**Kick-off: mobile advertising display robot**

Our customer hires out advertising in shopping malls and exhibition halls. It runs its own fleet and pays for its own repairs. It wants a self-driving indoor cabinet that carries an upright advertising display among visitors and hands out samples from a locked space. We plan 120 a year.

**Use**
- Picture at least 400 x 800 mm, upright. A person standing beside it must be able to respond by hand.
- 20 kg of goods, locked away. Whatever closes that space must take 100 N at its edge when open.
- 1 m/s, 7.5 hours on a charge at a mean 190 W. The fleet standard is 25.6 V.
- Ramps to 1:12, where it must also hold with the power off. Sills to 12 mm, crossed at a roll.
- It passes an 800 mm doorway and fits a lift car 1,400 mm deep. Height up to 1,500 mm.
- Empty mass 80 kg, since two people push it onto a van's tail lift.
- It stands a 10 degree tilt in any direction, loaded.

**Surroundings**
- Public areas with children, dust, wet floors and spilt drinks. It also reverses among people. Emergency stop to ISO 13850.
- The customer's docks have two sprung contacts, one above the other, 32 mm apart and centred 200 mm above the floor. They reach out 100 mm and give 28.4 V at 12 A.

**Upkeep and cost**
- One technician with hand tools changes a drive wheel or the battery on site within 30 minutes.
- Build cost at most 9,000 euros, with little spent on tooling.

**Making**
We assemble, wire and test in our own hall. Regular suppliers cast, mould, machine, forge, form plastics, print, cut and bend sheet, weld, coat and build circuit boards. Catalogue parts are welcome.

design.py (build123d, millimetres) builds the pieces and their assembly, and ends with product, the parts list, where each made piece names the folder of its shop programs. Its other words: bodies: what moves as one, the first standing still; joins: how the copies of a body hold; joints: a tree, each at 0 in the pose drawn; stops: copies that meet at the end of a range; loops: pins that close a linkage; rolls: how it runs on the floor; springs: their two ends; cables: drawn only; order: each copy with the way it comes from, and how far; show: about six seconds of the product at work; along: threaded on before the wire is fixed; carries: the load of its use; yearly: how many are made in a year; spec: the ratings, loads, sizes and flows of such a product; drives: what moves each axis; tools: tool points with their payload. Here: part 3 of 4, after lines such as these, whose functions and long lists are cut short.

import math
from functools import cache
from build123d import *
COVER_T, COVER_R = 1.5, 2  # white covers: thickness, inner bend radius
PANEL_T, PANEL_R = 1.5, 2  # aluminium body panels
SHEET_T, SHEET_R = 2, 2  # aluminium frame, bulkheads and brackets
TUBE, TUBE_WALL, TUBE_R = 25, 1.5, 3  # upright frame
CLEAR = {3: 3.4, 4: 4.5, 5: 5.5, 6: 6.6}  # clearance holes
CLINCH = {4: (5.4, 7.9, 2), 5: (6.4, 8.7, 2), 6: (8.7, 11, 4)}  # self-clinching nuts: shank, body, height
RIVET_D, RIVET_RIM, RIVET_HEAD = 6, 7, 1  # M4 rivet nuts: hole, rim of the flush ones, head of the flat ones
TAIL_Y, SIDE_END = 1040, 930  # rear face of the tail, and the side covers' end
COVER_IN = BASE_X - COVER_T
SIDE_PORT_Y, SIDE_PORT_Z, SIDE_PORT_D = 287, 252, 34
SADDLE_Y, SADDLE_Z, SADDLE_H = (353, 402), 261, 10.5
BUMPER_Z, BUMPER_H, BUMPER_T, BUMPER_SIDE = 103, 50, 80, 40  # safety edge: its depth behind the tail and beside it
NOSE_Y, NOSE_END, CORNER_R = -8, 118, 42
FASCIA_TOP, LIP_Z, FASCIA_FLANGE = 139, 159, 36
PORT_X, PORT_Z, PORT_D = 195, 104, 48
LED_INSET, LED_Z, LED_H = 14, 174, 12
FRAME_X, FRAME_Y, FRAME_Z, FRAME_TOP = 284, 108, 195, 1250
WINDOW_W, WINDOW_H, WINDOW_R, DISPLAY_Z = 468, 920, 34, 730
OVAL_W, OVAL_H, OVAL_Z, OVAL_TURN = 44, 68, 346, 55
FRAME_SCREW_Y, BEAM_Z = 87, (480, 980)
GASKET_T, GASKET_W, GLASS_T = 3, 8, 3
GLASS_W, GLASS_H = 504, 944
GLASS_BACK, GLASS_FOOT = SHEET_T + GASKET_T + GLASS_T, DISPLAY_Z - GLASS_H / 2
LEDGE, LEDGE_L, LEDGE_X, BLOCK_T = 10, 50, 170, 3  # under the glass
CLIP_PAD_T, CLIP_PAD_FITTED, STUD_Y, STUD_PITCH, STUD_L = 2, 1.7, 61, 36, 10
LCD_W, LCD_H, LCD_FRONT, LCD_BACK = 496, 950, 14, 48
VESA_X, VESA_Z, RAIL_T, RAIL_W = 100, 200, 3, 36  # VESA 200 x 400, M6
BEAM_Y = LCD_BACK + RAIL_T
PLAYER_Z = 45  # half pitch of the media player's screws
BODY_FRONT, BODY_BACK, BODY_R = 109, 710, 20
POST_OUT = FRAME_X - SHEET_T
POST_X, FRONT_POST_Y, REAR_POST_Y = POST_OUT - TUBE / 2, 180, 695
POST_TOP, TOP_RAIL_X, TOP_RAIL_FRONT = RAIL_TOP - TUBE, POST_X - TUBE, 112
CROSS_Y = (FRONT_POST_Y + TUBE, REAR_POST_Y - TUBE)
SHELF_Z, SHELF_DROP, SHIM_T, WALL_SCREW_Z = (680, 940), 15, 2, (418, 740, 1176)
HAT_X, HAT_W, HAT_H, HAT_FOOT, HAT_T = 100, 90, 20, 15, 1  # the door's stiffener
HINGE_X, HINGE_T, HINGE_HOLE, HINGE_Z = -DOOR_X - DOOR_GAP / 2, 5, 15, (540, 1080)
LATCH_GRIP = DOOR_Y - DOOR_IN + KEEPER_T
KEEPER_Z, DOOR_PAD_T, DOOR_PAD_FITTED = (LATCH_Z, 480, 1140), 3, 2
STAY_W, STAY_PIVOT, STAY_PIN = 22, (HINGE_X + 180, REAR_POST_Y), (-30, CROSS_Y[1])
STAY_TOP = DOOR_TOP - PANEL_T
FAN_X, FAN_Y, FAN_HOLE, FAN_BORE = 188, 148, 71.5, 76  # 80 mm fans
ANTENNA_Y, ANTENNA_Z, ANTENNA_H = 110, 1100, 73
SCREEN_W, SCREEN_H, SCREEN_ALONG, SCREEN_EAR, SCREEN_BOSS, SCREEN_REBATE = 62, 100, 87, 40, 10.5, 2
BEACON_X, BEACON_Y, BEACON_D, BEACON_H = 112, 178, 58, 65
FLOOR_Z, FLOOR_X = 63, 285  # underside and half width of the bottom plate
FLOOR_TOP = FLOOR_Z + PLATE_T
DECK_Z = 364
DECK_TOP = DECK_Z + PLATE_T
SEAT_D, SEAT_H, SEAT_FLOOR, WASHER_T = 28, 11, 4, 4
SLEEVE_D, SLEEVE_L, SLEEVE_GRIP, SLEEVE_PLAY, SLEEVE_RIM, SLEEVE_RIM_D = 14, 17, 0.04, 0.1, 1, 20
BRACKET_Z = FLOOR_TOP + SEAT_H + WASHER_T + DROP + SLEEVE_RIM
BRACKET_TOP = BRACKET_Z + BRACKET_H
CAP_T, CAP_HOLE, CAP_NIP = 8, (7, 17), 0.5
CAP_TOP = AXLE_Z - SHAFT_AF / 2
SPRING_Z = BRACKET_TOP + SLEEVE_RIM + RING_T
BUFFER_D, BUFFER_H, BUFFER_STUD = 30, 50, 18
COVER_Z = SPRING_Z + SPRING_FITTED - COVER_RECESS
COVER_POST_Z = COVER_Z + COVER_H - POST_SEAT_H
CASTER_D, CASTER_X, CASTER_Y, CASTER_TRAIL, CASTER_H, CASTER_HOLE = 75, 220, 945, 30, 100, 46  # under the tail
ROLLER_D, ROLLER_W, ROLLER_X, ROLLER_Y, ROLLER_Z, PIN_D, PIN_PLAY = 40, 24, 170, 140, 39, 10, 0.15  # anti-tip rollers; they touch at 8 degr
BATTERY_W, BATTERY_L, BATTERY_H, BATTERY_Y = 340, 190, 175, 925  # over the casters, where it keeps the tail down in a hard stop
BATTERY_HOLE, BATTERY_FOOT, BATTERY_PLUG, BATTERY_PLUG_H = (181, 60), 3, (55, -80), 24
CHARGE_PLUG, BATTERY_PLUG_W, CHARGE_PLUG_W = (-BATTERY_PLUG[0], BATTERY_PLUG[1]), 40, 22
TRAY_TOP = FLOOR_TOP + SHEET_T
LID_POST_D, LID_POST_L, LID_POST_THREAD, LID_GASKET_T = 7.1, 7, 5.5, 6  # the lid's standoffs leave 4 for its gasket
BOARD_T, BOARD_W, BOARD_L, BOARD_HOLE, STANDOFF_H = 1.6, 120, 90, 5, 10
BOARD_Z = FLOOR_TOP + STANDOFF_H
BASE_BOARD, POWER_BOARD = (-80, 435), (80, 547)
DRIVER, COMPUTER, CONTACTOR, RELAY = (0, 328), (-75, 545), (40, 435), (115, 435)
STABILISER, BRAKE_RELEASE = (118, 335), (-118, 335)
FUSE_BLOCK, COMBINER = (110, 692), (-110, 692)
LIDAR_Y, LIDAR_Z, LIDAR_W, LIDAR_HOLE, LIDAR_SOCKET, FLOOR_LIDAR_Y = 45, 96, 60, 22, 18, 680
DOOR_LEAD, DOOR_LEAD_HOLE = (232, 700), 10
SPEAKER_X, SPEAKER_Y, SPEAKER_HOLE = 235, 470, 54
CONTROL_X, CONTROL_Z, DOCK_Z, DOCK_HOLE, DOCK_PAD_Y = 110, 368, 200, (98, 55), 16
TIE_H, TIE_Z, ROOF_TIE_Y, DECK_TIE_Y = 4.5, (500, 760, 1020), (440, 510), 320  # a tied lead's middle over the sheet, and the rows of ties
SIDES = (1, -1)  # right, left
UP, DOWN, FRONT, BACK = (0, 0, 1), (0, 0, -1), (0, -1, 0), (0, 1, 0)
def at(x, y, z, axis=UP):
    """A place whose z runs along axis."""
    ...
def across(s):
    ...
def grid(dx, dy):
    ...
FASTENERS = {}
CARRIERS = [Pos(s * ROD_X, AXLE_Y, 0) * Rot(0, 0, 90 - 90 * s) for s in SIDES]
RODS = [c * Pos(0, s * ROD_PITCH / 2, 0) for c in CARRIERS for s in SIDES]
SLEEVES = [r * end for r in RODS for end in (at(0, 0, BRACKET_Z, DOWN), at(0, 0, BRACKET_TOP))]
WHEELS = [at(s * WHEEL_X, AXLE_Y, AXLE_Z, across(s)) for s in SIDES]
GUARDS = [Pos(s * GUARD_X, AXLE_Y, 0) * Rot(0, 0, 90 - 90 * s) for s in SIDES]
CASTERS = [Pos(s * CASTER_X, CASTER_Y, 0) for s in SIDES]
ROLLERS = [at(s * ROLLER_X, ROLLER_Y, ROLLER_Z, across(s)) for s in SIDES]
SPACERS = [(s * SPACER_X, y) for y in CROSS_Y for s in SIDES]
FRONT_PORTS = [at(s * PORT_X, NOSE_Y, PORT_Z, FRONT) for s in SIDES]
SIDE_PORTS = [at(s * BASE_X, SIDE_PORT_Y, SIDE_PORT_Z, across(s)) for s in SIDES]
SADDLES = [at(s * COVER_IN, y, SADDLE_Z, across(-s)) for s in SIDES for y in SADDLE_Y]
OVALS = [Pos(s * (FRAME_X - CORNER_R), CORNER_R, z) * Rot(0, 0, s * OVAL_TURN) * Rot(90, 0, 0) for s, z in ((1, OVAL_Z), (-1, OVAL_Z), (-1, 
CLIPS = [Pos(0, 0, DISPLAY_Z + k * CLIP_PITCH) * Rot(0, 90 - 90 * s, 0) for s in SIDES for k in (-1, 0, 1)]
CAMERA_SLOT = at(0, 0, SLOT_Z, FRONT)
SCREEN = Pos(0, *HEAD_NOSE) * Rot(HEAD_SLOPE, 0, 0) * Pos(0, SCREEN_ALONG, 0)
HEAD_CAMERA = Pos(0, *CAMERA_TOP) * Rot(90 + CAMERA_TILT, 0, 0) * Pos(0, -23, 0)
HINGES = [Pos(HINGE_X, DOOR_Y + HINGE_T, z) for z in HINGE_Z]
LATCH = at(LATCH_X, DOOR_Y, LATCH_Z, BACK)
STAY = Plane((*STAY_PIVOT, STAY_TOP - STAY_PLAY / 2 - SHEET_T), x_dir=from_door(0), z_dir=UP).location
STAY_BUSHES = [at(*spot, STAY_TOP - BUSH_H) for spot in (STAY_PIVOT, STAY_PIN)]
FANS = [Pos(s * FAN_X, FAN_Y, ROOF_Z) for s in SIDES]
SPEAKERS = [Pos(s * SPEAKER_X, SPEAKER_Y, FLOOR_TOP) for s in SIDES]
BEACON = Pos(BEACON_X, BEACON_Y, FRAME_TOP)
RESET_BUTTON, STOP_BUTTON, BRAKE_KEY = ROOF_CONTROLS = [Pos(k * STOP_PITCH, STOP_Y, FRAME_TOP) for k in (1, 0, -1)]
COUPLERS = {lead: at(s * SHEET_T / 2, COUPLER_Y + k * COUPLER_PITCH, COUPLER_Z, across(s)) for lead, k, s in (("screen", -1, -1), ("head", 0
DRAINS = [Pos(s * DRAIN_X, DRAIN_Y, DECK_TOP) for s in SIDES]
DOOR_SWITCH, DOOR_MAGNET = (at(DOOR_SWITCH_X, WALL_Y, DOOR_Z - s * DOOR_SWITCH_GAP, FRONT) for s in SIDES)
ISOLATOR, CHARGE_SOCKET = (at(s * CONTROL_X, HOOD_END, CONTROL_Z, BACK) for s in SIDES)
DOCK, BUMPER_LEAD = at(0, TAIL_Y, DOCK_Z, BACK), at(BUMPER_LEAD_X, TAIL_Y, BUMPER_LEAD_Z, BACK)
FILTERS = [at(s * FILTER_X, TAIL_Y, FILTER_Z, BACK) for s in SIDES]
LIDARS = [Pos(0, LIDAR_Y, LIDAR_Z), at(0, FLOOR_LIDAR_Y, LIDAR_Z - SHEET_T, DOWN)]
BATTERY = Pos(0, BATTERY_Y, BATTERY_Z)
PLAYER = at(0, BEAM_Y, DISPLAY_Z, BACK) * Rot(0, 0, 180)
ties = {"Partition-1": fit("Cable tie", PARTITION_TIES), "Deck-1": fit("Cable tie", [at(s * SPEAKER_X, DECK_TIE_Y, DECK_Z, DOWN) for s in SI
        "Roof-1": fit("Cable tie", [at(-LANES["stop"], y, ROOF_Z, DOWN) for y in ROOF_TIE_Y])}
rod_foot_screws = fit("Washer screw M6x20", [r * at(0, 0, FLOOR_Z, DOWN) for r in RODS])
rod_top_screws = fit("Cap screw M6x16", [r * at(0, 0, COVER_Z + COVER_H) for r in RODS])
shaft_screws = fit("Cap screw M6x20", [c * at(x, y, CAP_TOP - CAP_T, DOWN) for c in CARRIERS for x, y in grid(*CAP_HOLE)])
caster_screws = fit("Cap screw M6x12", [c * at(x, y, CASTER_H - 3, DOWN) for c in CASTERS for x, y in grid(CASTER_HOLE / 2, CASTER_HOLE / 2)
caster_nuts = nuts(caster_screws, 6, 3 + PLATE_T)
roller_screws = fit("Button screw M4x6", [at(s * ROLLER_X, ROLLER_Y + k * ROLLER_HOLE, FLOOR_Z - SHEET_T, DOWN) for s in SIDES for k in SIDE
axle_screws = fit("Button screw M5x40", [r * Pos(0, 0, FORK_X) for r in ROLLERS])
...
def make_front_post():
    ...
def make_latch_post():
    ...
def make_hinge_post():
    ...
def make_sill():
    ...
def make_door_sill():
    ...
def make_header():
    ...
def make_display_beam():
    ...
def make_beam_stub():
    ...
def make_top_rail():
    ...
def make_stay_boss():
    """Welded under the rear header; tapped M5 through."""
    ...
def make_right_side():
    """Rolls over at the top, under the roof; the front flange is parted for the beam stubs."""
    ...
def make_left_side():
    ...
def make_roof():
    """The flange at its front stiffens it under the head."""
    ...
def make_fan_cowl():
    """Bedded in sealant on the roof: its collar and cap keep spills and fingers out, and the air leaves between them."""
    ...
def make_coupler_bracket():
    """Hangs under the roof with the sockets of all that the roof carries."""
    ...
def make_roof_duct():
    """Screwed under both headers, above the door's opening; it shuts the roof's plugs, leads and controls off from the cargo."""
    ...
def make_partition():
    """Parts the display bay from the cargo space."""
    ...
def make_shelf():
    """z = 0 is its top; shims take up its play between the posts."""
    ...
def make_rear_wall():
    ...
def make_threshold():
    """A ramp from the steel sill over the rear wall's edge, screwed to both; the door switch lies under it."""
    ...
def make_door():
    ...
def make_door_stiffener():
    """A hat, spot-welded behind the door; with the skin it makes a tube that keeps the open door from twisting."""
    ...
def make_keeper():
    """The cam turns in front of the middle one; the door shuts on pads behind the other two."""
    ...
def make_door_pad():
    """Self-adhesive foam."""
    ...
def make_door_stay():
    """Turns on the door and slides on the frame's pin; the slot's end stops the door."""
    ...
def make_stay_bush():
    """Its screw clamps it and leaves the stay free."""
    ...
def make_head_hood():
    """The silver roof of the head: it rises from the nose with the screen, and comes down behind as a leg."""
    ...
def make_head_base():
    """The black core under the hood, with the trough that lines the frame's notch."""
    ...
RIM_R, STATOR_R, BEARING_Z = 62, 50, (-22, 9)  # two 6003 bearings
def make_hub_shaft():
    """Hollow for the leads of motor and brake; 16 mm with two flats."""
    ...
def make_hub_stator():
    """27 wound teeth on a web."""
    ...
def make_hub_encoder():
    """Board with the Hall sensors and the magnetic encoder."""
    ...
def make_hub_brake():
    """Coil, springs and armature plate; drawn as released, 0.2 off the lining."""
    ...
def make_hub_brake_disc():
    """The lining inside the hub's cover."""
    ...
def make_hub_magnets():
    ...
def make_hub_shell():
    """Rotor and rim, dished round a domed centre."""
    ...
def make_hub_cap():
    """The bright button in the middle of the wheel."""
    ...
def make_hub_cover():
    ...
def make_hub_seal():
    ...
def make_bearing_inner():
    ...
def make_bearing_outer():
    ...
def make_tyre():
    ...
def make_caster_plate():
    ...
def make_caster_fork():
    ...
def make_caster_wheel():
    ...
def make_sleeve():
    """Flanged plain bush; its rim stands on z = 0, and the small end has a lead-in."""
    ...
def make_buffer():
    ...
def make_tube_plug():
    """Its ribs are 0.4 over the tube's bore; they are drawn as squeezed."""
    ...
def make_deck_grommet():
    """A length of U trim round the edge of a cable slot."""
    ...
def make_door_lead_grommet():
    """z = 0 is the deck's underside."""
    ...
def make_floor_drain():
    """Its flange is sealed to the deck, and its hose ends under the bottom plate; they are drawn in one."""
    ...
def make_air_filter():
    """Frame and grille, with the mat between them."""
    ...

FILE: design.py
def hinge_leaf(s, knuckles):
    """A 50 mm leaf on the side s of the pin."""
    with BuildPart() as p:
        block((s * 5.3, s * 25), (-HINGE_T, 0), span(25))
        for z0, z1 in knuckles:
            pin(2 * HINGE_T, z0, z1)
            block((0, s * 6), (-HINGE_T, 0), (z0, z1))
        holes([at(s * HINGE_HOLE, 0, k * HINGE_HOLE, BACK) for k in SIDES], CLEAR[4])
        pin(5, -25, 25) if s < 0 else pin(5.1, -25, 25, mode=Mode.SUBTRACT)
    return p.part


def make_hinge_post_leaf():
    return hinge_leaf(-1, [(-25, -12.1), (12.1, 25)])


def make_hinge_door_leaf():
    return hinge_leaf(1, [(-12, 12)])


def barrel_flats(z0, z1):
    """20 across, on an M22 barrel."""
    for s in SIDES:
        block((s * 10, s * 12), span(12), (z0, z1), Mode.SUBTRACT)


def make_latch_housing():
    with BuildPart() as p:
        turned([(6.05, 4), (12, 4), (14, 2), (14, 0), (11, 0), (11, 0.1 - LATCH_GRIP), (6.05, 0.1 - LATCH_GRIP)])
        barrel_flats(-LATCH_GRIP, 0)
    return p.part


def make_latch_knob():
    """Wing knob with its lock cylinder, and the spindle with a square for the cam."""
    with BuildPart() as p:
        pin(12, -LATCH_GRIP, 5)
        pin(20, 4.1, 9)
        pin(17, 9, 23)
        extrude(slots(level(9), 44, 6), 14)
        block(span(4), span(1), (10, 23), Mode.SUBTRACT)  # keyway
        block(span(4), span(4), (-LATCH_GRIP - 2.9, -LATCH_GRIP))
        pin(5, -LATCH_GRIP - 3, 10 - LATCH_GRIP, mode=Mode.SUBTRACT)
    return p.part


def make_latch_cam():
    """Its chamfer draws the door onto the pads."""
    with BuildPart() as p:
        extrude(slots(level(-LATCH_GRIP), 44, 18, [(13, 0)]), -3)
        chamfer(p.edges().group_by(Axis.Z)[-1], 1.5)
        block(span(4.05), span(4.05), (-LATCH_GRIP - 3, -LATCH_GRIP), Mode.SUBTRACT)
    return p.part


# ================================================================ bought: electrics
def case(w, l, h, pattern, ear, plugs=()):
    """A case on a 2 mm mounting plate, with its sockets on top."""
    with BuildPart() as p:
        extrude(rounded(Plane.XY, *ear, 3), 2)
        extrude(rounded(Plane.XY, w, l, 3), h)
        pin(CLEAR[4], 0, 2, pattern, Mode.SUBTRACT)
        for x, y in plugs:
            block(span(6, x), span(5, y), (h, h + PLUG_H))
    return p.part


PLUG_H = 6
DRIVER_H, DRIVER_PLUGS = 31, {"right": (50, -25), "left": (-50, -25), "plus": (15, 36), "minus": (-5, 36), "bus": (-35, 36), "halt": (50, 36)}
COMPUTER_H, COMPUTER_PLUGS = 42, {"power": (40, 35), "battery": (10, 35), "floor lidar": (-20, 35), "board": (40, -35), "lidar": (20, -35), "slot": (0, -35),
                                  "head": (-16, -35), "player": (-40, -35)}
CONTACTOR_H, CONTACTOR_PLUGS = 52, {"in": (-12, 12), "out": (-12, -12), "coil": (12, -12), "mirror": (12, 12)}
RELAY_H, RELAY_PLUGS = 70, {"halt": (-15, -28), "coil": (-15, -10), "mirror": (-15, 10), "status": (-15, 28), "front field": (0, -10), "watchdog": (0, 10),
                            "floor field": (0, 28), "brakes": (15, -28), "stop": (15, -10), "edge": (15, 10), "power": (15, 28)}
STABILISER_H, STABILISER_PLUGS = 22, {"in": (14, 15), "relay": (0, 15), "release": (-14, 0)}
RELEASE_H, RELEASE_PLUGS = 40, {"left": (-15, -20), "right": (15, -20), "charge": (15, 0), "key": (-15, 20), "in": (15, 20)}
FUSE_H, FUSE_PLUGS = 36, {"in": (15, 38), "minus in": (-15, 38), "board": (18, -38), "drive": (0, -38), "minus out": (-18, -38)}
COMBINER_H, COMBINER_PLUGS = 24, {"socket": (-15, 38), "dock": (15, 0), "out": (15, 38)}
PLAYER_H, PLAYER_PLUGS = 28, {"power": (-30, -35), "right speaker": (-70, -35), "left speaker": (70, -35), "net": (30, -35), "video": (-20, 35), "screen": (20, 35),
                              "right antenna": (-70, 35), "left antenna": (70, 35)}


def make_driver():
    return case(124, 97, DRIVER_H, UNIT_HOLES["driver"], (152, 97), DRIVER_PLUGS.values())


def make_computer():
    with BuildPart() as p:
        add(case(108, 100, COMPUTER_H, UNIT_HOLES["computer"], (136, 100), COMPUTER_PLUGS.values()))
        for k in range(-3, 4):
            block(span(60), span(2, 7 * k), (COMPUTER_H - 8, COMPUTER_H), Mode.SUBTRACT)
    return p.part


def make_contactor():
    return case(48, 46, CONTACTOR_H, UNIT_HOLES["contactor"], (24, 78), CONTACTOR_PLUGS.values())


def make_safety_relay():
    return case(45, 74, RELAY_H, UNIT_HOLES["relay"], (45, 104), RELAY_PLUGS.values())


def make_stabiliser():
    return case(46, 50, STABILISER_H, UNIT_HOLES["stabiliser"], (24, 78), STABILISER_PLUGS.values())


def make_brake_release():
    return case(56, 70, RELEASE_H, UNIT_HOLES["release"], (24, 96), RELEASE_PLUGS.values())


def make_fuse_block():
    return case(60, 100, FUSE_H, FUSE_HOLES, (30, 130), FUSE_PLUGS.values())


def make_charge_combiner():
    return case(60, 100, COMBINER_H, FUSE_HOLES, (30, 130), COMBINER_PLUGS.values())


def make_media_player():
    return case(170, 110, PLAYER_H, grid(VESA_X, PLAYER_Z), (2 * VESA_X + 16, 110), PLAYER_PLUGS.values())


def make_battery():
    """Steel case with a foot and a recessed grip at each end, and on top a keyed socket for the load and a smaller one for charging."""
    with BuildPart() as p:
        extrude(rounded(Plane.XY, BATTERY_W, BATTERY_L, 6), BATTERY_H)
        extrude(rounded(Plane.XY, 2 * BATTERY_HOLE[0] + 18, 2 * BATTERY_HOLE[1] + 24, 4), BATTERY_FOOT)
        pin(CLEAR[6], 0, BATTERY_FOOT, grid(*BATTERY_HOLE), Mode.SUBTRACT)
        for s in SIDES:
            cut_through(slots(beside(s * BATTERY_W / 2), 100, 30, [(0, BATTERY_H - 35)]), 20)
        for (x, y), width in ((BATTERY_PLUG, BATTERY_PLUG_W), (CHARGE_PLUG, CHARGE_PLUG_W)):
            block(span(width / 2, x), span(7, y), (BATTERY_H - 12, BATTERY_H), Mode.SUBTRACT)
    return p.part


def pack_plug(width):
    with BuildPart() as p:
        extrude(rounded(Plane.XY, width + 10, 20, 3), BATTERY_PLUG_H)
        block(span(width / 2), span(7), (-12, 0))
    return p.part


def make_battery_plug():
    """Finger-safe, with a latch, two poles and the data pins."""
    return pack_plug(BATTERY_PLUG_W)


def make_charge_plug():
    """Finger-safe, with a latch and two poles."""
    return pack_plug(CHARGE_PLUG_W)


def make_lidar():
    """The front one scans through the middle of the black band. The other scans under the skirts, along both flanks and behind."""
    scan = (FASCIA_TOP + LIP_Z) / 2 - LIDAR_Z
    with BuildPart() as p:
        extrude(rounded(Plane.XY, LIDAR_W, LIDAR_W, 6), scan - 14)
        turned([(0, scan - 14), (28, scan - 14), (26, scan + 8), (0, scan + 8)], [0, 0, 3, 0])
        pin(3, 0, 8, grid(LIDAR_HOLE, LIDAR_HOLE), Mode.SUBTRACT)
        for s in SIDES:  # supply and safety outputs; data
            block(span(6, s * LIDAR_SOCKET), (LIDAR_W / 2, LIDAR_W / 2 + PLUG_H), (12, 22))
    return p.part


def make_slot_camera():
    with BuildPart() as p:
        extrude(rounded(level(-10), CAMERA_W, CAMERA_H, 1), -5)
        extrude(rounded(level(-14.5), 165, CAMERA_H + 2, 6), -28)
        extrude(slots(level(-14.5), 218, 14), -2)
        pin(CLEAR[3], -17, -14, [(s * 103, 0) for s in SIDES], Mode.SUBTRACT)
        pin(12, -10.4, -10, [(x, 0) for x in (-40, 12, 40)], Mode.SUBTRACT)
    return p.part


def make_head_camera():
    """90 x 25 x 25 depth camera with two M3 45 apart in its back."""
    with BuildPart() as p:
        extrude(slots(Plane.XY, 90, 25), 25)
        fillet(p.edges().group_by(Axis.Z)[0], 2)
        extrude(slots(level(24), 86, 21), 1, mode=Mode.SUBTRACT)
        pin(3, 0, 5, [(s * 22.5, 0) for s in SIDES], Mode.SUBTRACT)
    return p.part


def make_head_camera_glass():
    with BuildPart() as p:
        extrude(slots(level(24), 86, 21), 1)
    return p.part


def sonar(d):
    """The head fills the port's floor; M16 x 1 barrel."""
    with BuildPart() as p:
        turned([(0, 6 - SONAR_DEPTH), (d / 2, 6 - SONAR_DEPTH), (d / 2, -SONAR_DEPTH), (8, -SONAR_DEPTH), (8, -SONAR_DEPTH - 20), (0, -SONAR_DEPTH - 20)],
               [0, 1, 0, 0, 0, 0])
    return p.part


def make_front_sonar():
    return sonar(PORT_D - 8)


def make_side_sonar():
    return sonar(SIDE_PORT_D - 8)


def make_corner_sensor():
    with BuildPart() as p:
        extrude(rounded(level(23), 32, OVAL_H + 16, 5), 3)
        extrude(slots(level(26), 56.4, 30.4, turn=90), 11)
        pin(CLEAR[3], 23, 26, [(0, s * 36) for s in SIDES], Mode.SUBTRACT)
    return p.part


def make_cover_glass():
    with BuildPart() as p:
        extrude(rounded(facing(SHEET_T + GASKET_T), GLASS_W, GLASS_H, 10, [(0, DISPLAY_Z)]), GLASS_T, dir=BACK)
    return p.part


def lcd_layer(inset, y0, y1, mode=Mode.ADD):
    """A layer of the module, so far inside its edge and behind its front."""
    block(span(LCD_W / 2 - inset), (LCD_FRONT + y0, LCD_FRONT + y1), span(LCD_H / 2 - inset, DISPLAY_Z), mode)


def make_lcd_panel():
    with BuildPart() as p:
        lcd_layer(6, 1, 3)
    return p.part


def make_lcd_cushion():
    """Beds the panel's edge inside the rim."""
    with BuildPart() as p:
        lcd_layer(4, 1, 4.5)
        lcd_layer(6, 1, 3, Mode.SUBTRACT)
        lcd_layer(12, 1, 4.5, Mode.SUBTRACT)
    return p.part

def make_lcd_pan():
    """Rim, backlight and pressed steel back with its boards and VESA bosses."""
    with BuildPart() as p:
        lcd_layer(0, 0, 14)
        lcd_layer(4, 1, 4.5, Mode.SUBTRACT)
        lcd_layer(12, 0, 1, Mode.SUBTRACT)
        extrude(rounded(facing(LCD_FRONT + 14), LCD_W - 80, LCD_H - 80, 20, [(0, DISPLAY_Z)]), 8, dir=BACK)
        extrude(slots(facing(LCD_FRONT + 22), 300, 30, [(0, DISPLAY_Z + s * z) for s in SIDES for z in (320, 380)]), 3, dir=FRONT, mode=Mode.SUBTRACT)
        for z in (-130, 120):
            block(span(70), (LCD_FRONT + 22, LCD_BACK - 2), span(50, DISPLAY_Z + z))
        with Locations(*[at(x, LCD_BACK - 8, DISPLAY_Z + z, BACK) for x, z in grid(VESA_X, VESA_Z)]):
            Cylinder(10, 16)
        holes([p * Pos(0, 0, -RAIL_T) for p in vesa_screws.values()], 6, 12)
    return p.part


def make_head_screen():
    with BuildPart() as p:
        extrude(rounded(level(-0.5), SCREEN_W, SCREEN_H, 2.5), -3)
        extrude(rounded(level(-3.2), SCREEN_W + 7, SCREEN_H + 8, 1), 3.2 - SCREEN_BOSS)
        extrude(rounded(level(-SCREEN_BOSS), 2 * SCREEN_EAR + 9, 2 * SCREEN_EAR + 9, 4), -1.5)
        pin(CLEAR[3], -SCREEN_BOSS - 2, -SCREEN_BOSS, grid(SCREEN_EAR, SCREEN_EAR), Mode.SUBTRACT)
    return p.part


def make_led_tape():
    with BuildPart() as p:
        extrude(wrap(LED_Z, FRAME_X - LED_INSET + 1.5, LED_INSET - 1.5, FRAME_Y - 4, 1.5, CORNER_R - LED_INSET + 1.5), LED_H, dir=UP)
    return p.part


def make_beacon_base():
    with BuildPart() as p:
        pin(BEACON_D, 0, 22)
        pin(16, -16, 0)
    return p.part


def make_beacon_lens():
    r = BEACON_D / 2
    with BuildPart() as p:
        turned([(r - 2, 22), (r, 22), (r, BEACON_H), (0, BEACON_H), (0, BEACON_H - 2), (r - 2, BEACON_H - 2)], [0, 0, 16, 0, 0, 14])
    return p.part


ANTENNA_FOOT = 14


def make_antenna():
    """Its foot reaches into the vent slit and sticks to the side's front flange."""
    with BuildPart() as p:
        extrude(rounded(Plane.XY, 14, ANTENNA_H, 4), 5)
        fillet(p.edges().group_by(Axis.Z)[-1], 2)
        block((-7, BODY_FRONT - ANTENNA_Y), span(30), (-ANTENNA_FOOT, 0))
    return p.part


def make_fan():
    with BuildPart() as p:
        extrude(rounded(Plane.XY, 80, 80, 4), -25)
        pin(77, -25, 0, mode=Mode.SUBTRACT)
        pin(32, -24, -1)
        with PolarLocations(26, 7):
            with Locations((0, 0, -14)):
                Box(23, 20, 1.2, rotation=(45, 0, 0))
        with PolarLocations(27, 4, 45):
            with Locations((0, 0, -2.5)):
                Box(26, 3, 3)
        pin(4.3, -25, 0, grid(FAN_HOLE / 2, FAN_HOLE / 2), Mode.SUBTRACT)
    return p.part


def make_speaker():
    with BuildPart() as p:
        extrude(rounded(Plane.XY, SPEAKER_HOLE + 12, SPEAKER_HOLE + 12, 5), 2)
        turned([(0, 0), (29, 0), (29, 5), (18, 18), (20, 18), (20, 32), (0, 32)])
        revolve(outline(Plane.XZ, [(0, 0), (26, 0), (8, 12), (0, 10)]), Axis.Z, mode=Mode.SUBTRACT)
        pin(CLEAR[4], 0, 2, grid(SPEAKER_HOLE / 2, SPEAKER_HOLE / 2), Mode.SUBTRACT)
    return p.part


CONTROL_L = 40


def control_barrel():
    """Collar, key and M22 x 1.5 barrel of a panel control."""
    turned([(0, 5), (15, 5), (15, 0), (11, 0), (11, -16), (10, -16), (10, -CONTROL_L), (0, -CONTROL_L)])
    block(span(1.5), (0, 12.5), (-0.9, 0))


def make_stop_button():
    with BuildPart() as p:
        control_barrel()
        turned([(0, 5), (10, 5), (10, 16), (20, 16), (20, 28), (0, 30)], [0, 0, 0, 1, 5, 0])
    return p.part


def make_reset_button():
    with BuildPart() as p:
        control_barrel()
        turned([(0, 5), (11, 5), (11, 8), (0, 8)], [0, 0, 1, 0])
    return p.part


def make_brake_key():
    with BuildPart() as p:
        control_barrel()
        pin(20, 5, 14)
        block(span(4), span(1), (4, 14), Mode.SUBTRACT)  # keyway
    return p.part


def make_coupler():
    """A panel socket, drawn in one with the plug that is in it."""
    with BuildPart() as p:
        control_barrel()
        turned([(0, 5), (13, 5), (13, 20), (11, 20), (11, CONTROL_L), (0, CONTROL_L)])
    return p.part


def make_door_switch():
    """The reed contact and its magnet have the same case."""
    with BuildPart() as p:
        extrude(rounded(Plane.XY, 30, 13, 2), 7)
    return p.part


EDGE_THREAD = 8


def make_safety_edge():
    """A foam bumper that switches wherever it is pressed, screwed on from inside the tail cover. It stands 65 beyond the dock pads; a laden stop
    from 0.3 m/s takes 47 (8 to switch, 9 to react, 30 to brake). Beside the tail it stands 38 proud; a swing at 0.2 m/s takes 27."""
    def plan(x, y, r):
        return outline(level(BUMPER_Z), [(-x, SIDE_END + 5), (x, SIDE_END + 5), (x, y), (-x, y)], [0, 0, r, r])
    with BuildPart() as p:
        extrude(plan(COVER_IN + BUMPER_SIDE, TAIL_Y + BUMPER_T, CORNER_R + BUMPER_SIDE), BUMPER_H / 2, both=True)
        fillet(p.edges(), 8)
        cut_through(plan(COVER_IN, TAIL_Y, CORNER_R), BUMPER_H)
        holes(edge_screws, 4, COVER_T + EDGE_THREAD)
        with Locations(BUMPER_LEAD):
            Cylinder(5, 16)
    return p.part


def make_isolator():
    """Its neck and key come through the panel from behind."""
    with BuildPart() as p:
        turned([(0, 9), (11, 9), (11, -COVER_T), (23, -COVER_T), (23, -CONTROL_L), (0, -CONTROL_L)])
        barrel_flats(-COVER_T, 9)
        extrude(slots(level(9), 20, 7), 18)
    return p.part


def make_charge_socket():
    with BuildPart() as p:
        control_barrel()
        turned([(8, 5), (11, 5), (11, 14), (8, 14)])
        pin(3, 5, 12, [(s * 3.5, 0) for s in SIDES])
    return p.part


def make_dock_block():
    with BuildPart() as p:
        extrude(rounded(Plane.XY, DOCK_HOLE[0] + 22, DOCK_HOLE[1] + 20, 6), 14)
        pin(20, -12, 0)
        with Locations(*[(0, s * DOCK_PAD_Y) for s in SIDES]):
            add(make_dock_pad(), mode=Mode.SUBTRACT)
        pin(5, 0, 11, grid(DOCK_HOLE[0] / 2, DOCK_HOLE[1] / 2), Mode.SUBTRACT)
    return p.part


def make_dock_pad():
    """Its foot lies in the block."""
    with BuildPart() as p:
        extrude(rounded(level(12), 96, 20, 4), 3)
        extrude(rounded(level(12), 80, 26, 2), -3)
    return p.part


# ================================================================ bought: fasteners
def screw_shank(d, length):
    return [(0, -length), (0.39 * d, -length), (d / 2, 0.12 * d - length), (d / 2, 0)]


@cache
def button_screw(d, length):
    """ISO 7380."""
    r, h = {3: 5.7, 4: 7.6, 5: 9.5, 6: 10.5}[d] / 2, 0.55 * d
    with BuildPart() as p:
        turned([*screw_shank(d, length), (r, 0), (r, 0.15 * h), (0.9 * r, 0.4 * h), (0.44 * r, h), (0, h)])
        extrude(hexagon(level(h), {3: 2, 4: 2.5, 5: 3, 6: 4}[d]), -0.6 * h, mode=Mode.SUBTRACT)
    return p.part


@cache
def cap_screw(d, length):
    """ISO 4762."""
    r = {6: 10}[d] / 2
    with BuildPart() as p:
        turned([*screw_shank(d, length), (r, 0), (r, 0.9 * d), (0.9 * r, d), (0, d)])
        extrude(hexagon(level(d), {6: 5}[d]), -0.55 * d, mode=Mode.SUBTRACT)
    return p.part


CAPTIVE_T = 1.6


def make_washer_screw():
    """ISO 4762 M6 x 20 with a captive ISO 7093 washer."""
    with BuildPart() as p:
        with Locations((0, 0, CAPTIVE_T)):
            add(cap_screw(6, 20))
        pin(18, 0, CAPTIVE_T)
    return p.part


@cache
def tapping_screw(d, length):
    r, h = 0.95 * d, 0.83 * d
    with BuildPart() as p:
        turned([(0, -length), (0.1 * d, -length), (d / 2, 0.8 * d - length), (d / 2, 0), (r, 0), (r, 0.55 * h), (0.66 * r, h), (0, h)])
        for turn in (0, 90):
            extrude(slots(level(h), r, 0.2 * d, turn=turn), -0.5 * h, mode=Mode.SUBTRACT)
    return p.part


@cache
def clinch_nut(m):
    shank, body, h = CLINCH[m]
    with BuildPart() as p:
        turned([(m / 2, -0.9), (shank / 2, -0.9), (shank / 2, 0), (body / 2, 0), (body / 2, h), (m / 2, h)])
    return p.part


def rivet_nut(head):
    """As set, with its bulge behind the tube's wall; flush, or with a flat head so thick."""
    r, wall, neck, end = RIVET_D / 2, -head - TUBE_WALL, -head - 3.5, -head - 9
    rim = [(4.5, 0), (4.5, -head), (r, -head)] if head else [(RIVET_RIM / 2, 0), (r, r - RIVET_RIM / 2)]
    with BuildPart() as p:
        turned([(2.3, 0), *rim, (r, wall), (4, wall), (4, neck), (r, neck), (r, end), (2, end), (2, neck), (2.3, neck)])
    return p.part


def make_weld_stud():
    """As welded, with its collar."""
    with BuildPart() as p:
        turned([(0, 0), (3, 0), (3, 0.8), (2, 0.8), (2, STUD_L - 0.5), (1.5, STUD_L), (0, STUD_L)])
    return p.part


def make_blind_standoff():
    """Self-clinching; its closed head lies flush in the deck's underside."""
    with BuildPart() as p:
        pin(LID_POST_D, 0, LID_POST_L)
        pin(4, LID_POST_L - LID_POST_THREAD, LID_POST_L, mode=Mode.SUBTRACT)
    return p.part


def make_flange_nut():
    """DIN 6923 M4."""
    with BuildPart() as p:
        extrude(hexagon(Plane.XY, 7), 4.6)
        turned([(0, 0), (5, 0), (5, 0.8), (3.5, 1.5), (0, 1.5)])
        Hole(2)
    return p.part


def make_shim():
    with BuildPart() as p:
        extrude(rounded(Plane.XY, 18, 20, 2), SHIM_T)
        cut_through(slots(Plane.XY, 25, 5, [(0, -10)], 90))
    return p.part


def make_cable_saddle():
    with BuildPart() as p:
        pin(10, 0, 7)
        with Locations(at(0, 0, SADDLE_H, across(1))):
            Cylinder(4, 3.6)
            Hole(2.5)
        pin(3, 0, 6, mode=Mode.SUBTRACT)
    return p.part


def make_cable_tie():
    """Self-adhesive base, with its tie drawn open to the thickest lead."""
    with BuildPart() as p:
        extrude(rounded(Plane.XY, 11, 19, 2), 1.2)
        with Locations(at(0, 0, TIE_H, BACK)):
            Cylinder(4.2, 3.6)
            Hole(3.2)
    return p.part


@cache
def bush(d, bore, z0, z1):
    with BuildPart() as p:
        pin(d, z0, z1)
        Hole(bore / 2)
    return p.part


def make_lock_nut():
    """ISO 7040 M5, with its nylon collar."""
    with BuildPart() as p:
        extrude(hexagon(Plane.XY, 8), 4.7)
        turned([(0, 4.7), (3.75, 4.7), (3.75, 5.6), (3.2, 6.2), (0, 6.2)])
        Hole(2.5)
    return p.part


@cache
def thin_nut(m, flats, h):
    with BuildPart() as p:
        extrude(hexagon(Plane.XY, flats), h)
        Hole(m / 2)
    return p.part


# ================================================================ assembly
HERE = Location()
ALONG_X, ALONG_Y = at(0, 0, 0, across(1)), Rot(-90, 0, 180)  # a tube's length along x or y, its y face up

if __name__ == "__main__":
    def copies(places, piece):
        return [place * piece for place in places]

    def raised(places, z):
        return [place * Pos(0, 0, z) for place in places]

    def stock(name, piece):
        return copies(FASTENERS[name], piece)

    bearings = [w * Pos(0, 0, z) for w in WHEELS for z in BEARING_Z]
    assembly = Compound(children=[
        HERE * make_bottom_plate(),  # Bottom plate-1
        HERE * make_deck(),  # Deck-1
        *copies([Pos(s * DECK_SLOT_X, DECK_SLOT_Y, DECK_Z) for s in SIDES], make_deck_grommet()),  # Deck grommet
        Pos(*DOOR_LEAD, DECK_Z) * make_door_lead_grommet(),  # Door lead grommet-1
        HERE * make_hatch_lid(),  # Hatch lid-1
        HERE * make_hatch_gasket(),  # Hatch gasket-1
        *copies(DRAINS, make_floor_drain()),  # Floor drain
        HERE * make_front_bulkhead(),  # Front bulkhead-1
        HERE * make_rear_bulkhead(),  # Rear bulkhead-1
        *copies([Pos(x, y, FLOOR_TOP) for x, y in SPACERS], make_spacer_post()),  # Spacer post
        *copies(raised(CARRIERS, COVER_POST_Z), make_cover_post()),  # Cover post
        *copies(raised(CARRIERS, BRACKET_Z), make_motor_bracket()),  # Motor bracket
        *copies(raised(CARRIERS, CAP_TOP - CAP_T), make_shaft_cap()),  # Shaft cap
        *copies(raised(CARRIERS, COVER_Z), make_spring_cover()),  # Spring cover
        *copies(raised(CARRIERS, COVER_Z), make_buffer()),  # Buffer
        *copies(raised(RODS, FLOOR_TOP), make_rod_seat()),  # Rod seat
        *copies(raised(RODS, FLOOR_TOP + SEAT_FLOOR), make_guide_rod()),  # Guide rod
        *copies(raised(RODS, FLOOR_TOP + SEAT_H), make_drop_washer()),  # Drop washer
        *copies(SLEEVES, make_sleeve()),  # Sleeve
        *copies(raised(RODS, BRACKET_TOP + SLEEVE_RIM), make_spring_ring()),  # Spring ring
        *copies(raised(RODS, SPRING_Z), make_spring()),  # Spring
        *copies(WHEELS, make_hub_shaft()),  # Hub shaft
        *copies(WHEELS, make_hub_stator()),  # Hub stator
        *copies(WHEELS, make_hub_encoder()),  # Hub encoder
        *copies(WHEELS, make_hub_brake()),  # Hub brake
        *copies(WHEELS, make_hub_brake_disc()),  # Hub brake disc
        *copies(WHEELS, make_hub_magnets()),  # Hub magnets
        *copies(WHEELS, make_hub_shell()),  # Hub shell
        *copies(WHEELS, make_hub_cap()),  # Hub cap
        *copies(WHEELS, make_hub_cover()),  # Hub cover
        *copies(WHEELS, make_hub_seal()),  # Hub seal
        *copies(bearings, make_bearing_inner()),  # Hub bearing inner ring
        *copies(bearings, make_bearing_outer()),  # Hub bearing outer ring
        *copies(WHEELS, make_tyre()),  # Tyre
        *copies(GUARDS, make_wheel_guard()),  # Wheel guard
        *copies(GUARDS, make_guard_wall()),  # Guard wall
        *copies(CASTERS, make_caster_plate()),  # Caster plate
        *copies(CASTERS, make_caster_fork()),  # Caster fork
        *copies([c * at(0, CASTER_TRAIL, CASTER_D / 2, across(1)) for c in CASTERS], make_caster_wheel()),  # Caster wheel
        *copies([Pos(s * ROLLER_X, ROLLER_Y, FLOOR_Z) for s in SIDES], make_roller_bracket()),  # Roller bracket
        *copies(ROLLERS, make_roller()),  # Anti-tip roller
        *copies(ROLLERS, make_roller_axle()),  # Roller axle
        BATTERY * make_battery(),  # Battery-1
        BATTERY * Pos(*BATTERY_PLUG, BATTERY_H) * make_battery_plug(),  # Battery plug-1
        BATTERY * Pos(*CHARGE_PLUG, BATTERY_H) * make_charge_plug(),  # Charge plug-1
        Pos(*FUSE_BLOCK, FLOOR_TOP) * make_fuse_block(),  # Fuse block-1
        Pos(*COMBINER, FLOOR_TOP) * make_charge_combiner(),  # Charge combiner-1
        HERE * make_electronics_tray(),  # Electronics tray-1
        Pos(*DRIVER, TRAY_TOP) * make_driver(),  # Motor driver-1
        Pos(*COMPUTER, TRAY_TOP) * make_computer(),  # Computer-1
        Pos(*CONTACTOR, TRAY_TOP) * make_contactor(),  # Contactor-1
        Pos(*RELAY, TRAY_TOP) * make_safety_relay(),  # Safety relay-1
        Pos(*STABILISER, TRAY_TOP) * make_stabiliser(),  # Stabiliser-1
        Pos(*BRAKE_RELEASE, TRAY_TOP) * make_brake_release(),  # Brake release-1
        Pos(*POWER_BOARD, BOARD_Z) * make_power_board(),  # Power board-1
        Pos(*BASE_BOARD, BOARD_Z) * make_base_board(),  # Base board-1
        *copies([HERE, Pos(0, FLOOR_LIDAR_Y - LIDAR_Y, 0)], make_lidar_bracket()),  # Lidar bracket
        HERE * make_lidar_skid(),  # Lidar skid-1
        *copies(LIDARS, make_lidar()),  # Lidar
        *copies(SPEAKERS, make_speaker()),  # Speaker
        HERE * make_right_cover(),  # Right cover-1
        HERE * make_left_cover(),  # Left cover-1
        *copies(SIDE_PORTS, make_side_cup()),  # Side cup
        *copies(SIDE_PORTS, make_side_sonar()),  # Side sonar
        *copies(SADDLES, make_cable_saddle()),  # Cable saddle
        HERE * make_tail_cover(),  # Tail cover-1
        HERE * make_tail_top(),  # Tail top-1
        *copies(FILTERS, make_air_filter()),  # Air filter
        HERE * make_safety_edge(),  # Safety edge-1
        DOCK * make_dock_block(),  # Dock block-1
        *copies([DOCK * Pos(0, s * DOCK_PAD_Y, 0) for s in SIDES], make_dock_pad()),  # Dock pad
        HERE * make_rear_hood(),  # Rear hood-1
        HERE * make_hood_end(),  # Hood end-1
        ISOLATOR * make_isolator(),  # Isolator-1
        CHARGE_SOCKET * make_charge_socket(),  # Charge socket-1
        HERE * make_fascia(),  # Fascia-1
        *copies(FRONT_PORTS, make_front_cup()),  # Front cup
        *copies(FRONT_PORTS, make_front_sonar()),  # Front sonar
        HERE * make_lidar_band(),  # Lidar band-1
        HERE * make_light_shelf(),  # Light shelf-1
        HERE * make_led_carrier(),  # LED carrier-1
        HERE * make_led_tape(),  # LED tape-1

        HERE * make_diffuser(),  # Diffuser-1
        HERE * make_front_frame(),  # Front frame-1
        *copies([Pos(0, 0, FRAME_TOP - SHEET_T / 2) * Rot(0, 90 - 90 * s, 0) for s in SIDES], make_frame_cap()),  # Frame cap
        HERE * make_glass_gasket(),  # Glass gasket-1
        HERE * make_cover_glass(),  # Cover glass-1
        *copies([Pos(s * LEDGE_X - LEDGE_L / 2, SHEET_T + LEDGE / 2, GLASS_FOOT - BLOCK_T - LEDGE / 2) * ALONG_X for s in SIDES], make_glass_ledge()),  # Glass ledge
        *copies([Pos(s * LEDGE_X, SHEET_T + LEDGE / 2, GLASS_FOOT - BLOCK_T) for s in SIDES], make_setting_block()),  # Setting block
        *copies(CLIPS, make_glass_clip()),  # Glass clip
        *copies(CLIPS, make_clip_pad()),  # Clip pad
        HERE * make_lcd_seal(),  # LCD seal-1
        CAMERA_SLOT * make_slot_bezel(),  # Slot bezel-1
        CAMERA_SLOT * make_slot_camera(),  # Slot camera-1
        *copies(OVALS, make_oval_bezel()),  # Oval bezel
        *copies(OVALS, make_corner_sensor()),  # Corner sensor
        HERE * make_lcd_panel(),  # LCD panel-1
        HERE * make_lcd_cushion(),  # LCD cushion-1
        HERE * make_lcd_pan(),  # LCD pan-1
        *copies([at(s * VESA_X, LCD_BACK, DISPLAY_Z, BACK) for s in SIDES], make_display_rail()),  # Display rail
        PLAYER * make_media_player(),  # Media player-1
        *copies([Pos(s * POST_X, FRONT_POST_Y, DECK_TOP) for s in SIDES], make_front_post()),  # Front post
        Pos(POST_X, REAR_POST_Y, DECK_TOP) * make_latch_post(),  # Latch post-1
        Pos(-POST_X, REAR_POST_Y, DECK_TOP) * make_hinge_post(),  # Hinge post-1
        Pos(-POST_OUT, CROSS_Y[0], DECK_TOP + TUBE / 2) * ALONG_X * make_sill(),  # Sill-1
        Pos(-POST_OUT, CROSS_Y[1], DECK_TOP + TUBE / 2) * ALONG_X * make_door_sill(),  # Door sill-1
        *copies([Pos(-POST_OUT, y, POST_TOP - TUBE / 2) * ALONG_X for y in CROSS_Y], make_header()),  # Header
        *copies([Pos(-BEAM_L / 2, BEAM_Y + TUBE / 2, z) * Rot(0, 90, 0) for z in BEAM_Z], make_display_beam()),  # Display beam
        *copies([Pos(s * STUB_X, BEAM_Y + TUBE, z) * ALONG_Y * Rot(0, 0, 90 + 90 * s) for s in SIDES for z in BEAM_Z], make_beam_stub()),  # Beam stub
        *copies([Pos(s * TOP_RAIL_X, TOP_RAIL_FRONT, POST_TOP + TUBE / 2) * ALONG_Y for s in SIDES], make_top_rail()),  # Top rail
        *copies([Pos(s * TOP_RAIL_X, TOP_RAIL_FRONT, POST_TOP + TUBE / 2) * ALONG_Y for s in SIDES], make_tube_plug()),  # Tube plug
        HERE * make_partition(),  # Partition-1
        HERE * make_roof_duct(),  # Roof duct-1
        HERE * make_coupler_bracket(),  # Coupler bracket-1
        COUPLERS["roof"] * make_coupler(),  # Roof coupler-1
        *copies([COUPLERS["head"], COUPLERS["screen"]], make_coupler()),  # USB coupler
        *copies([Pos(0, 0, z) for z in SHELF_Z], make_shelf()),  # Shelf
        HERE * make_rear_wall(),  # Rear wall-1
        HERE * make_threshold(),  # Threshold-1
        *copies([Pos(0, 0, z) for z in KEEPER_Z], make_keeper()),  # Keeper
        *copies([Pos(0, 0, z) for z in KEEPER_Z[1:]], make_door_pad()),  # Door pad
        Pos(*STAY_PIN, STAY_TOP) * make_stay_boss(),  # Stay boss-1
        *copies(STAY_BUSHES, make_stay_bush()),  # Stay bush
        STAY * make_door_stay(),  # Door stay-1
        HERE * make_door(),  # Door-1
        Pos(HAT_X, 0, 0) * make_door_stiffener(),  # Door stiffener-1
        DOOR_SWITCH * make_door_switch(),  # Door switch-1
        DOOR_MAGNET * make_door_switch(),  # Door magnet-1
        *copies(HINGES, make_hinge_post_leaf()),  # Hinge post leaf
        *copies(HINGES, make_hinge_door_leaf()),  # Hinge door leaf
        LATCH * make_latch_housing(),  # Latch housing-1
        LATCH * make_latch_knob(),  # Latch knob-1
        LATCH * make_latch_cam(),  # Latch cam-1
        HERE * make_right_side(),  # Right side-1
        HERE * make_left_side(),  # Left side-1
        *copies([at(s * (POST_OUT + PANEL_T), ANTENNA_Y, ANTENNA_Z + ANTENNA_H / 2, across(s)) for s in SIDES], make_antenna()),  # Antenna
        HERE * make_roof(),  # Roof-1
        *copies(FANS, make_fan()),  # Fan
        *copies(raised(FANS, SHEET_T), make_fan_cowl()),  # Fan cowl
        STOP_BUTTON * make_stop_button(),  # Stop button-1
        RESET_BUTTON * make_reset_button(),  # Reset button-1
        BRAKE_KEY * make_brake_key(),  # Brake key-1
        BEACON * make_beacon_base(),  # Beacon base-1
        BEACON * make_beacon_lens(),  # Beacon lens-1
        HERE * make_head_base(),  # Head base-1
        HERE * make_head_hood(),  # Head hood-1
        SCREEN * make_head_screen(),  # Head screen-1
        HEAD_CAMERA * make_head_camera(),  # Head camera-1
        HEAD_CAMERA * make_head_camera_glass(),  # Head camera glass-1
        *stock("Button screw M3x6", button_screw(3, 6)),  # Button screw M3x6
        *stock("Button screw M3x8", button_screw(3, 8)),  # Button screw M3x8
        *stock("Button screw M4x6", button_screw(4, 6)),  # Button screw M4x6
        *stock("Button screw M4x8", button_screw(4, 8)),  # Button screw M4x8
        *stock("Button screw M4x10", button_screw(4, 10)),  # Button screw M4x10
        *stock("Button screw M4x12", button_screw(4, 12)),  # Button screw M4x12
        *stock("Button screw M4x16", button_screw(4, 16)),  # Button screw M4x16
        *stock("Button screw M5x8", button_screw(5, 8)),  # Button screw M5x8
        *stock("Button screw M5x10", button_screw(5, 10)),  # Button screw M5x10
        *stock("Button screw M5x40", button_screw(5, 40)),  # Button screw M5x40
        *stock("Button screw M6x12", button_screw(6, 12)),  # Button screw M6x12
        *stock("Button screw M6x16", button_screw(6, 16)),  # Button screw M6x16
        *stock("Cap screw M6x12", cap_screw(6, 12)),  # Cap screw M6x12
        *stock("Cap screw M6x16", cap_screw(6, 16)),  # Cap screw M6x16
        *stock("Cap screw M6x20", cap_screw(6, 20)),  # Cap screw M6x20
        *stock("Washer screw M6x20", make_washer_screw()),  # Washer screw M6x20
        *stock("Tapping screw 2.9x9.5", tapping_screw(2.9, 9.5)),  # Tapping screw 2.9x9.5
        *stock("Tapping screw 4.8x13", tapping_screw(4.8, 13)),  # Tapping screw 4.8x13
        *stock("Clinch nut M4", clinch_nut(4)),  # Clinch nut M4
        *stock("Clinch nut M5", clinch_nut(5)),  # Clinch nut M5
        *stock("Clinch nut M6", clinch_nut(6)),  # Clinch nut M6
        *stock("Rivet nut M4", rivet_nut(0)),  # Rivet nut M4
        *stock("Flat rivet nut M4", rivet_nut(RIVET_HEAD)),  # Flat rivet nut M4
        *stock("Weld stud M4x10", make_weld_stud()),  # Weld stud M4x10
        *stock("Flange nut M4", make_flange_nut()),  # Flange nut M4
        *stock("Shim", make_shim()),  # Shim
        *stock("Cable tie", make_cable_tie()),  # Cable tie
        *stock("Standoff M3x10", bush(4.2, 3, 0, STANDOFF_H)),  # Standoff M3x10
        *stock("Blind standoff M4x7", make_blind_standoff()),  # Blind standoff M4x7
        *stock("Insert M4x6", bush(5, 4, -6, 0)),  # Insert M4x6
        *stock("Lock nut M5", make_lock_nut()),  # Lock nut M5
        *stock("Thin nut M16x1", thin_nut(16, 24, 8)),  # Thin nut M16x1
        *stock("Panel nut M22", thin_nut(22, 27, 5)),  # Panel nut M22
    ])


# ================================================================ parts list
ALU, STEEL = "aluminium 5052-H32", "mild steel S235"
WHITE, SILVER, BLACK, GREY = "#ececec paint", "#dddbd9 paint", "#080808 paint", "#707070 paint"
MADE = {
    "Bottom plate": (STEEL, "#202020 paint"), "Deck": (ALU, WHITE), "Hatch lid": (ALU, WHITE), "Front bulkhead": (ALU, GREY), "Rear bulkhead": (ALU, GREY),
    "Spacer post": ("aluminium 6061-T6", "aluminium"), "Cover post": ("aluminium 6061-T6", "aluminium"),
    "Motor bracket": ("aluminium 6061-T6", "anodised aluminium"), "Spring cover": ("aluminium 6061-T6", "anodised aluminium"),
    "Rod seat": ("aluminium 6061-T6", "aluminium"),
    "Shaft cap": ("structural steel S355", "zinc steel"), "Guide rod": ("hardened shaft steel", "steel"),
    "Spring ring": ("acetal (POM)", "white plastic"), "Spring": ("spring steel", "blackened steel"), "Drop washer": ("rubber NR", "black rubber"),
    "Wheel guard": (ALU, BLACK), "Guard wall": (ALU, BLACK), "Roller bracket": (STEEL, "zinc steel"), "Anti-tip roller": ("acetal (POM)", "black plastic"),
    "Roller axle": ("stainless steel 303", "stainless steel"),
    "Electronics tray": (ALU, "aluminium"), "Lidar bracket": (ALU, "aluminium"), "Power board": ("FR4", "green plastic"), "Base board": ("FR4", "green plastic"),
    "Right cover": (ALU, WHITE), "Left cover": (ALU, WHITE), "Tail cover": (ALU, WHITE), "Tail top": (ALU, WHITE), "Rear hood": (ALU, WHITE), "Hood end": (ALU, WHITE),
    "Side cup": ("PA12", WHITE), "Front cup": ("PA12", SILVER), "Slot bezel": ("PA12", SILVER), "Oval bezel": ("PA12", SILVER),
    "Fascia": (ALU, SILVER), "Lidar band": ("acrylic", "#1a0808 plastic"), "Light shelf": (ALU, SILVER), "LED carrier": (ALU, "aluminium"),
    "Diffuser": ("acrylic", "#ffb41e plastic"),
    "Front frame": (ALU, SILVER), "Frame cap": (ALU, SILVER), "Glass gasket": ("foam", "black rubber"), "Display rail": (STEEL, "zinc steel"),
    "Glass ledge": ("aluminium 6061-T6", SILVER), "Setting block": ("rubber EPDM", "black rubber"), "Glass clip": (ALU, "aluminium"),
    "Clip pad": ("rubber EPDM", "black rubber"), "LCD seal": ("foam", "black rubber"), "Door stiffener": (ALU, BLACK),
    **{name.capitalize(): (STEEL, "#202020 paint") for name in TUBES},
    "Partition": (ALU, "aluminium"), "Shelf": (ALU, "aluminium"), "Rear wall": (ALU, BLACK), "Door": (ALU, BLACK), "Keeper": (STEEL, "zinc steel"),
    "Door pad": ("foam", "black rubber"), "Door stay": (STEEL, "zinc steel"), "Stay bush": ("stainless steel 303", "stainless steel"),
    "Stay boss": (STEEL, "#202020 paint"),
    "Right side": (ALU, BLACK), "Left side": (ALU, BLACK), "Roof": (ALU, BLACK), "Head base": ("PETG", BLACK), "Head hood": ("PETG", "#b4b4b6 paint"),
    "Hatch gasket": ("foam", "black rubber"), "Lidar skid": (STEEL, "zinc steel"), "Threshold": (ALU, "anodised aluminium"), "Roof duct": (ALU, "aluminium"),
    "Coupler bracket": (ALU, "aluminium"), "Fan cowl": ("PA12", BLACK),
}


def thread(male, d, pitch, a, b):
    return {"male": male, "d": d, "pitch": pitch, "from": list(a), "to": list(b)}


def tapped(d, pitch, spots, z0, z1):
    return [thread(False, d, pitch, (x, y, z0), (x, y, z1)) for x, y in spots]


def bought(name, material, finish, grams, threads=None):
    return {"bought": name, "material": material, "finish": finish, "grams": grams, **({"threads": threads} if threads else {})}


HUB_MOTOR = "6.5 inch hub servo motor 24 V 200 W, 7 N m, with spring-applied brake 8 N m, Hall sensors, 4096 count encoder and tyre"
CASTER, HINGE = "75 mm plate swivel castor 50 kg, polyurethane", "50 x 50 torque hinge 0.5 N m"
CAM_LATCH = "key-locking quarter-turn cam latch with wing knob and detent, M22 with 20 across flats"
BATTERY_PACK = "LiFePO4 battery 25.6 V 60 Ah with BMS protection, thermistor, 40 A fuse and keyed 50 A plug, and a separate keyed charge port with 15 A fuse"
LCD, BEACON_LAMP = "41 inch open-frame LCD module 24 V 70 W, VESA 200 x 400", "amber LED beacon 58 mm, 24 V 3 W"
DOCK_CONTACTS, HEAD_DEPTH_CAMERA = "docking contact block 30 V 20 A", "depth camera 90 x 25 x 25, USB 5 V 2 W"
BARREL = [thread(True, 22, 1.5, (0, 0, 0), (0, 0, -16))]
SONAR_BARREL = [thread(True, 16, 1, (0, 0, -SONAR_DEPTH), (0, 0, -SONAR_DEPTH - 20))]
STANDARDS = {"Button screw": "ISO7380", "Cap screw": "ISO4762", "Tapping screw": "TAPPING", "Clinch nut": "CLINCH", "Standoff": "STANDOFF", "Insert": "INSERT",
             "Thin nut": "ISO4035", "Lock nut": "ISO7040"}
BOUGHT = {
    "Hub shaft": bought(HUB_MOTOR, "steel", "steel", 145), "Hub stator": bought(HUB_MOTOR, "steel", "copper", 900),
    "Hub encoder": bought(HUB_MOTOR, "FR4", "green plastic", 8), "Hub cap": bought(HUB_MOTOR, "aluminium", "aluminium", 1),
    "Hub brake": bought(HUB_MOTOR, "steel", "blackened steel", 480), "Hub brake disc": bought(HUB_MOTOR, "bakelite", "#5a4630 plastic", 45),
    "Hub magnets": bought(HUB_MOTOR, "steel", "nickel", 200), "Hub shell": bought(HUB_MOTOR, "aluminium", "#101010 paint", 600),
    "Hub cover": bought(HUB_MOTOR, "aluminium", "#101010 paint", 110),
    "Hub seal": bought(HUB_MOTOR, "rubber NBR", "black rubber", 3), "Hub bearing inner ring": bought(HUB_MOTOR, "steel", "steel", 14),
    "Hub bearing outer ring": bought(HUB_MOTOR, "steel", "steel", 25),
    "Tyre": bought(HUB_MOTOR, "rubber", "black rubber", 660),
    "Caster plate": bought(CASTER, "steel", "zinc steel", 140), "Caster fork": bought(CASTER, "steel", "blackened steel", 140),
    "Caster wheel": bought(CASTER, "TPU", "black rubber", 100),
    "Sleeve": bought("self-lubricating flanged bush 12 x 14 x 17, PTFE-lined", "phosphor bronze", "bronze", 7),
    "Buffer": bought("rubber buffer 30 x 50, 60 N/mm, with M6 x 18 stud", "rubber", "black rubber", 52, [thread(True, 6, 1, (0, 0, 0), (0, 0, BUFFER_STUD))]),
    "Tube plug": bought("ribbed plug for 25 x 25 x 1.5 tube", "LDPE", "black plastic", 3),
    "Deck grommet": bought("U edge trim for 3 mm plate, 325 long", "rubber EPDM", "black rubber", 7),
    "Floor drain": bought("flanged drain fitting with 12 x 1.5 hose, 310 long", "PVC", "black plastic", 21),
    "Blind standoff M4x7": bought("blind self-clinching standoff M4 x 7", "stainless steel", "stainless steel", 2,
                                  tapped(4, 0.7, [(0, 0)], LID_POST_L, LID_POST_L - LID_POST_THREAD)),
    "Door lead grommet": bought("open grommet for a 10 hole in 3 sheet", "rubber EPDM", "black rubber", 1),
    "Cable saddle": bought("screw-on cable saddle with M3 insert and tie", "PA6", "white plastic", 1, tapped(3, 0.5, [(0, 0)], 0, 6)),
    "Air filter": bought("dust filter 120 x 120 with snap-on grille and washable mat", "ABS", "white plastic", 40),
    "Shim": bought("slotted shim for M4, 1 to 3 thick as the gap asks", "aluminium", "aluminium", 2),
    "Washer screw M6x20": bought("socket cap screw M6 x 20 with captive 18 washer", "steel", "zinc steel", 9, [thread(True, 6, 1, (0, 0, 0), (0, 0, CAPTIVE_T - 20))]),
    "Weld stud M4x10": bought("aluminium weld stud M4 x 10", "aluminium", "aluminium", 0.4, [thread(True, 4, 0.7, (0, 0, 0.8), (0, 0, STUD_L))]),
    "Flange nut M4": bought("serrated flange nut M4", "steel", "zinc steel", 1.2, tapped(4, 0.7, [(0, 0)], 0, 4.6)),
    "Flat rivet nut M4": bought("steel rivet nut M4, flat head, grip 0.5 to 3", "steel", "zinc steel", 1.5,
                                tapped(4, 0.7, [(0, 0)], -RIVET_HEAD - 3.5, -RIVET_HEAD - 9)) | {"set": True},
    "Cable tie": bought("self-adhesive cable tie base with tie", "PA6", "white plastic", 1),
    "Rivet nut M4": bought("steel rivet nut M4, small countersunk head, grip 0.5 to 3", "steel", "zinc steel", 1, tapped(4, 0.7, [(0, 0)], -3.5, -9)) | {"set": True},
    "Hinge post leaf": bought(HINGE, "zinc", BLACK, 45), "Hinge door leaf": bought(HINGE, "zinc", BLACK, 40),
    "Latch housing": bought(CAM_LATCH, "zinc", "chrome", 55, BARREL), "Latch cam": bought(CAM_LATCH, "steel", "zinc steel", 15),
    "Latch knob": bought(CAM_LATCH, "zinc", "chrome", 40, tapped(5, 0.8, [(0, 0)], -LATCH_GRIP - 2.9, 10 - LATCH_GRIP)),
    "Battery": bought(BATTERY_PACK, "steel", "#2a5fb0 paint", 14000), "Battery plug": bought(BATTERY_PACK, "PC", "grey plastic", 60),
    "Charge plug": bought(BATTERY_PACK, "PC", "grey plastic", 30),
    "Fuse block": bought("covered fuse block 32 V with minus bar and fuses of 30 and 10 A", "PC", "black plastic", 220),
    "Charge combiner": bought("two-input ideal diode combiner 30 V 15 A", "aluminium", "anodised aluminium", 180),
    "Motor driver": bought("two-channel hub servo driver 24 V, 2 x 15 A, 30 A peak, RS485, with halt input, speed outputs and inrush limiter", "aluminium", "#202020 paint", 420),
    "Computer": bought("fanless navigation computer 12 V 25 W", "aluminium", "anodised aluminium", 650),
    "Contactor": bought("DC contactor 50 A with mirror contact, coil 24 V 3 W", "PA6", "black plastic", 190),
    "Safety relay": bought("configurable safety relay for stop button, edge, two lidars and watchdog, with monitored reset, instant and delayed contacts, 24 V 2 W",
                           "PA6", "yellow plastic", 300),
    "Stabiliser": bought("potted buck-boost converter, 18 to 36 V in, 24 V 2 A out", "aluminium", "anodised aluminium", 110),
    "Brake release": bought("electric brake release unit 24 V 1 A, with its own 12 Wh NiMH standby cells, charger, fuse and key input", "ABS", "grey plastic", 300),
    "Safety edge": bought("foam safety edge 50 x 80 on an aluminium back, U-shaped, switching travel 8, overtravel 45, 8.2 kilohm, 24 V", "rubber EPDM", "black rubber", 560,
                          [thread(False, 4, 0.7, *((p * Pos(0, 0, -COVER_T - z)).position for z in (0, EDGE_THREAD))) for p in edge_screws.values()]),
    "Door switch": bought("self-adhesive reed switch 24 V 0.1 A", "ABS", "white plastic", 6),
    "Door magnet": bought("self-adhesive actuating magnet 30 x 13 x 7", "ABS", "white plastic", 8),
    "Media player": bought("media player 12 V 10 W with Wi-Fi, 4G and amplifier", "aluminium", "#202020 paint", 380),
    "Lidar": bought("2D lidar 270 degrees, 25 m, with USB data, protective fields and two safety outputs, 24 V 3 W", "PC", "black plastic", 190,
                    tapped(3, 0.5, grid(LIDAR_HOLE, LIDAR_HOLE), 0, 8)),
    "Slot camera": bought("depth camera 165 mm, USB 5 V 2.5 W", "PC", "black plastic", 240),
    "Head camera": bought(HEAD_DEPTH_CAMERA, "aluminium", "aluminium", 68, tapped(3, 0.5, [(s * 22.5, 0) for s in SIDES], 0, 5)),
    "Head camera glass": bought(HEAD_DEPTH_CAMERA, "PC", "black plastic", 4),
    "Front sonar": bought("ultrasonic sensor 40 mm, M16, RS485, 5 V 0.1 W", "ABS", "black plastic", 25, SONAR_BARREL),
    "Side sonar": bought("ultrasonic sensor 26 mm, M16, RS485, 5 V 0.1 W", "ABS", "black plastic", 18, SONAR_BARREL),
    "Corner sensor": bought("time-of-flight range sensor, RS485, 5 V 0.4 W", "PC", "black plastic", 20),
    "Cover glass": bought("toughened glass 504 x 944 x 3", "glass", "clear", 3570),
    "LCD panel": bought(LCD, "glass", "#46597a plastic", 1500), "LCD cushion": bought(LCD, "foam", "black rubber", 10),
    "LCD pan": bought(LCD, "steel", "#202020 paint", 5200, [thread(False, 6, 1, (x, LCD_BACK, DISPLAY_Z + z), (x, LCD_BACK - 12, DISPLAY_Z + z))
                                                            for x, z in grid(VESA_X, VESA_Z)]),
    "Head screen": bought("4.3 inch touch screen 5 V 1.5 W", "glass", "#8f8a94 plastic", 90),
    "LED tape": bought("amber LED tape 24 V 7 W, self-adhesive", "silicone", "#ffd040 plastic", 25),
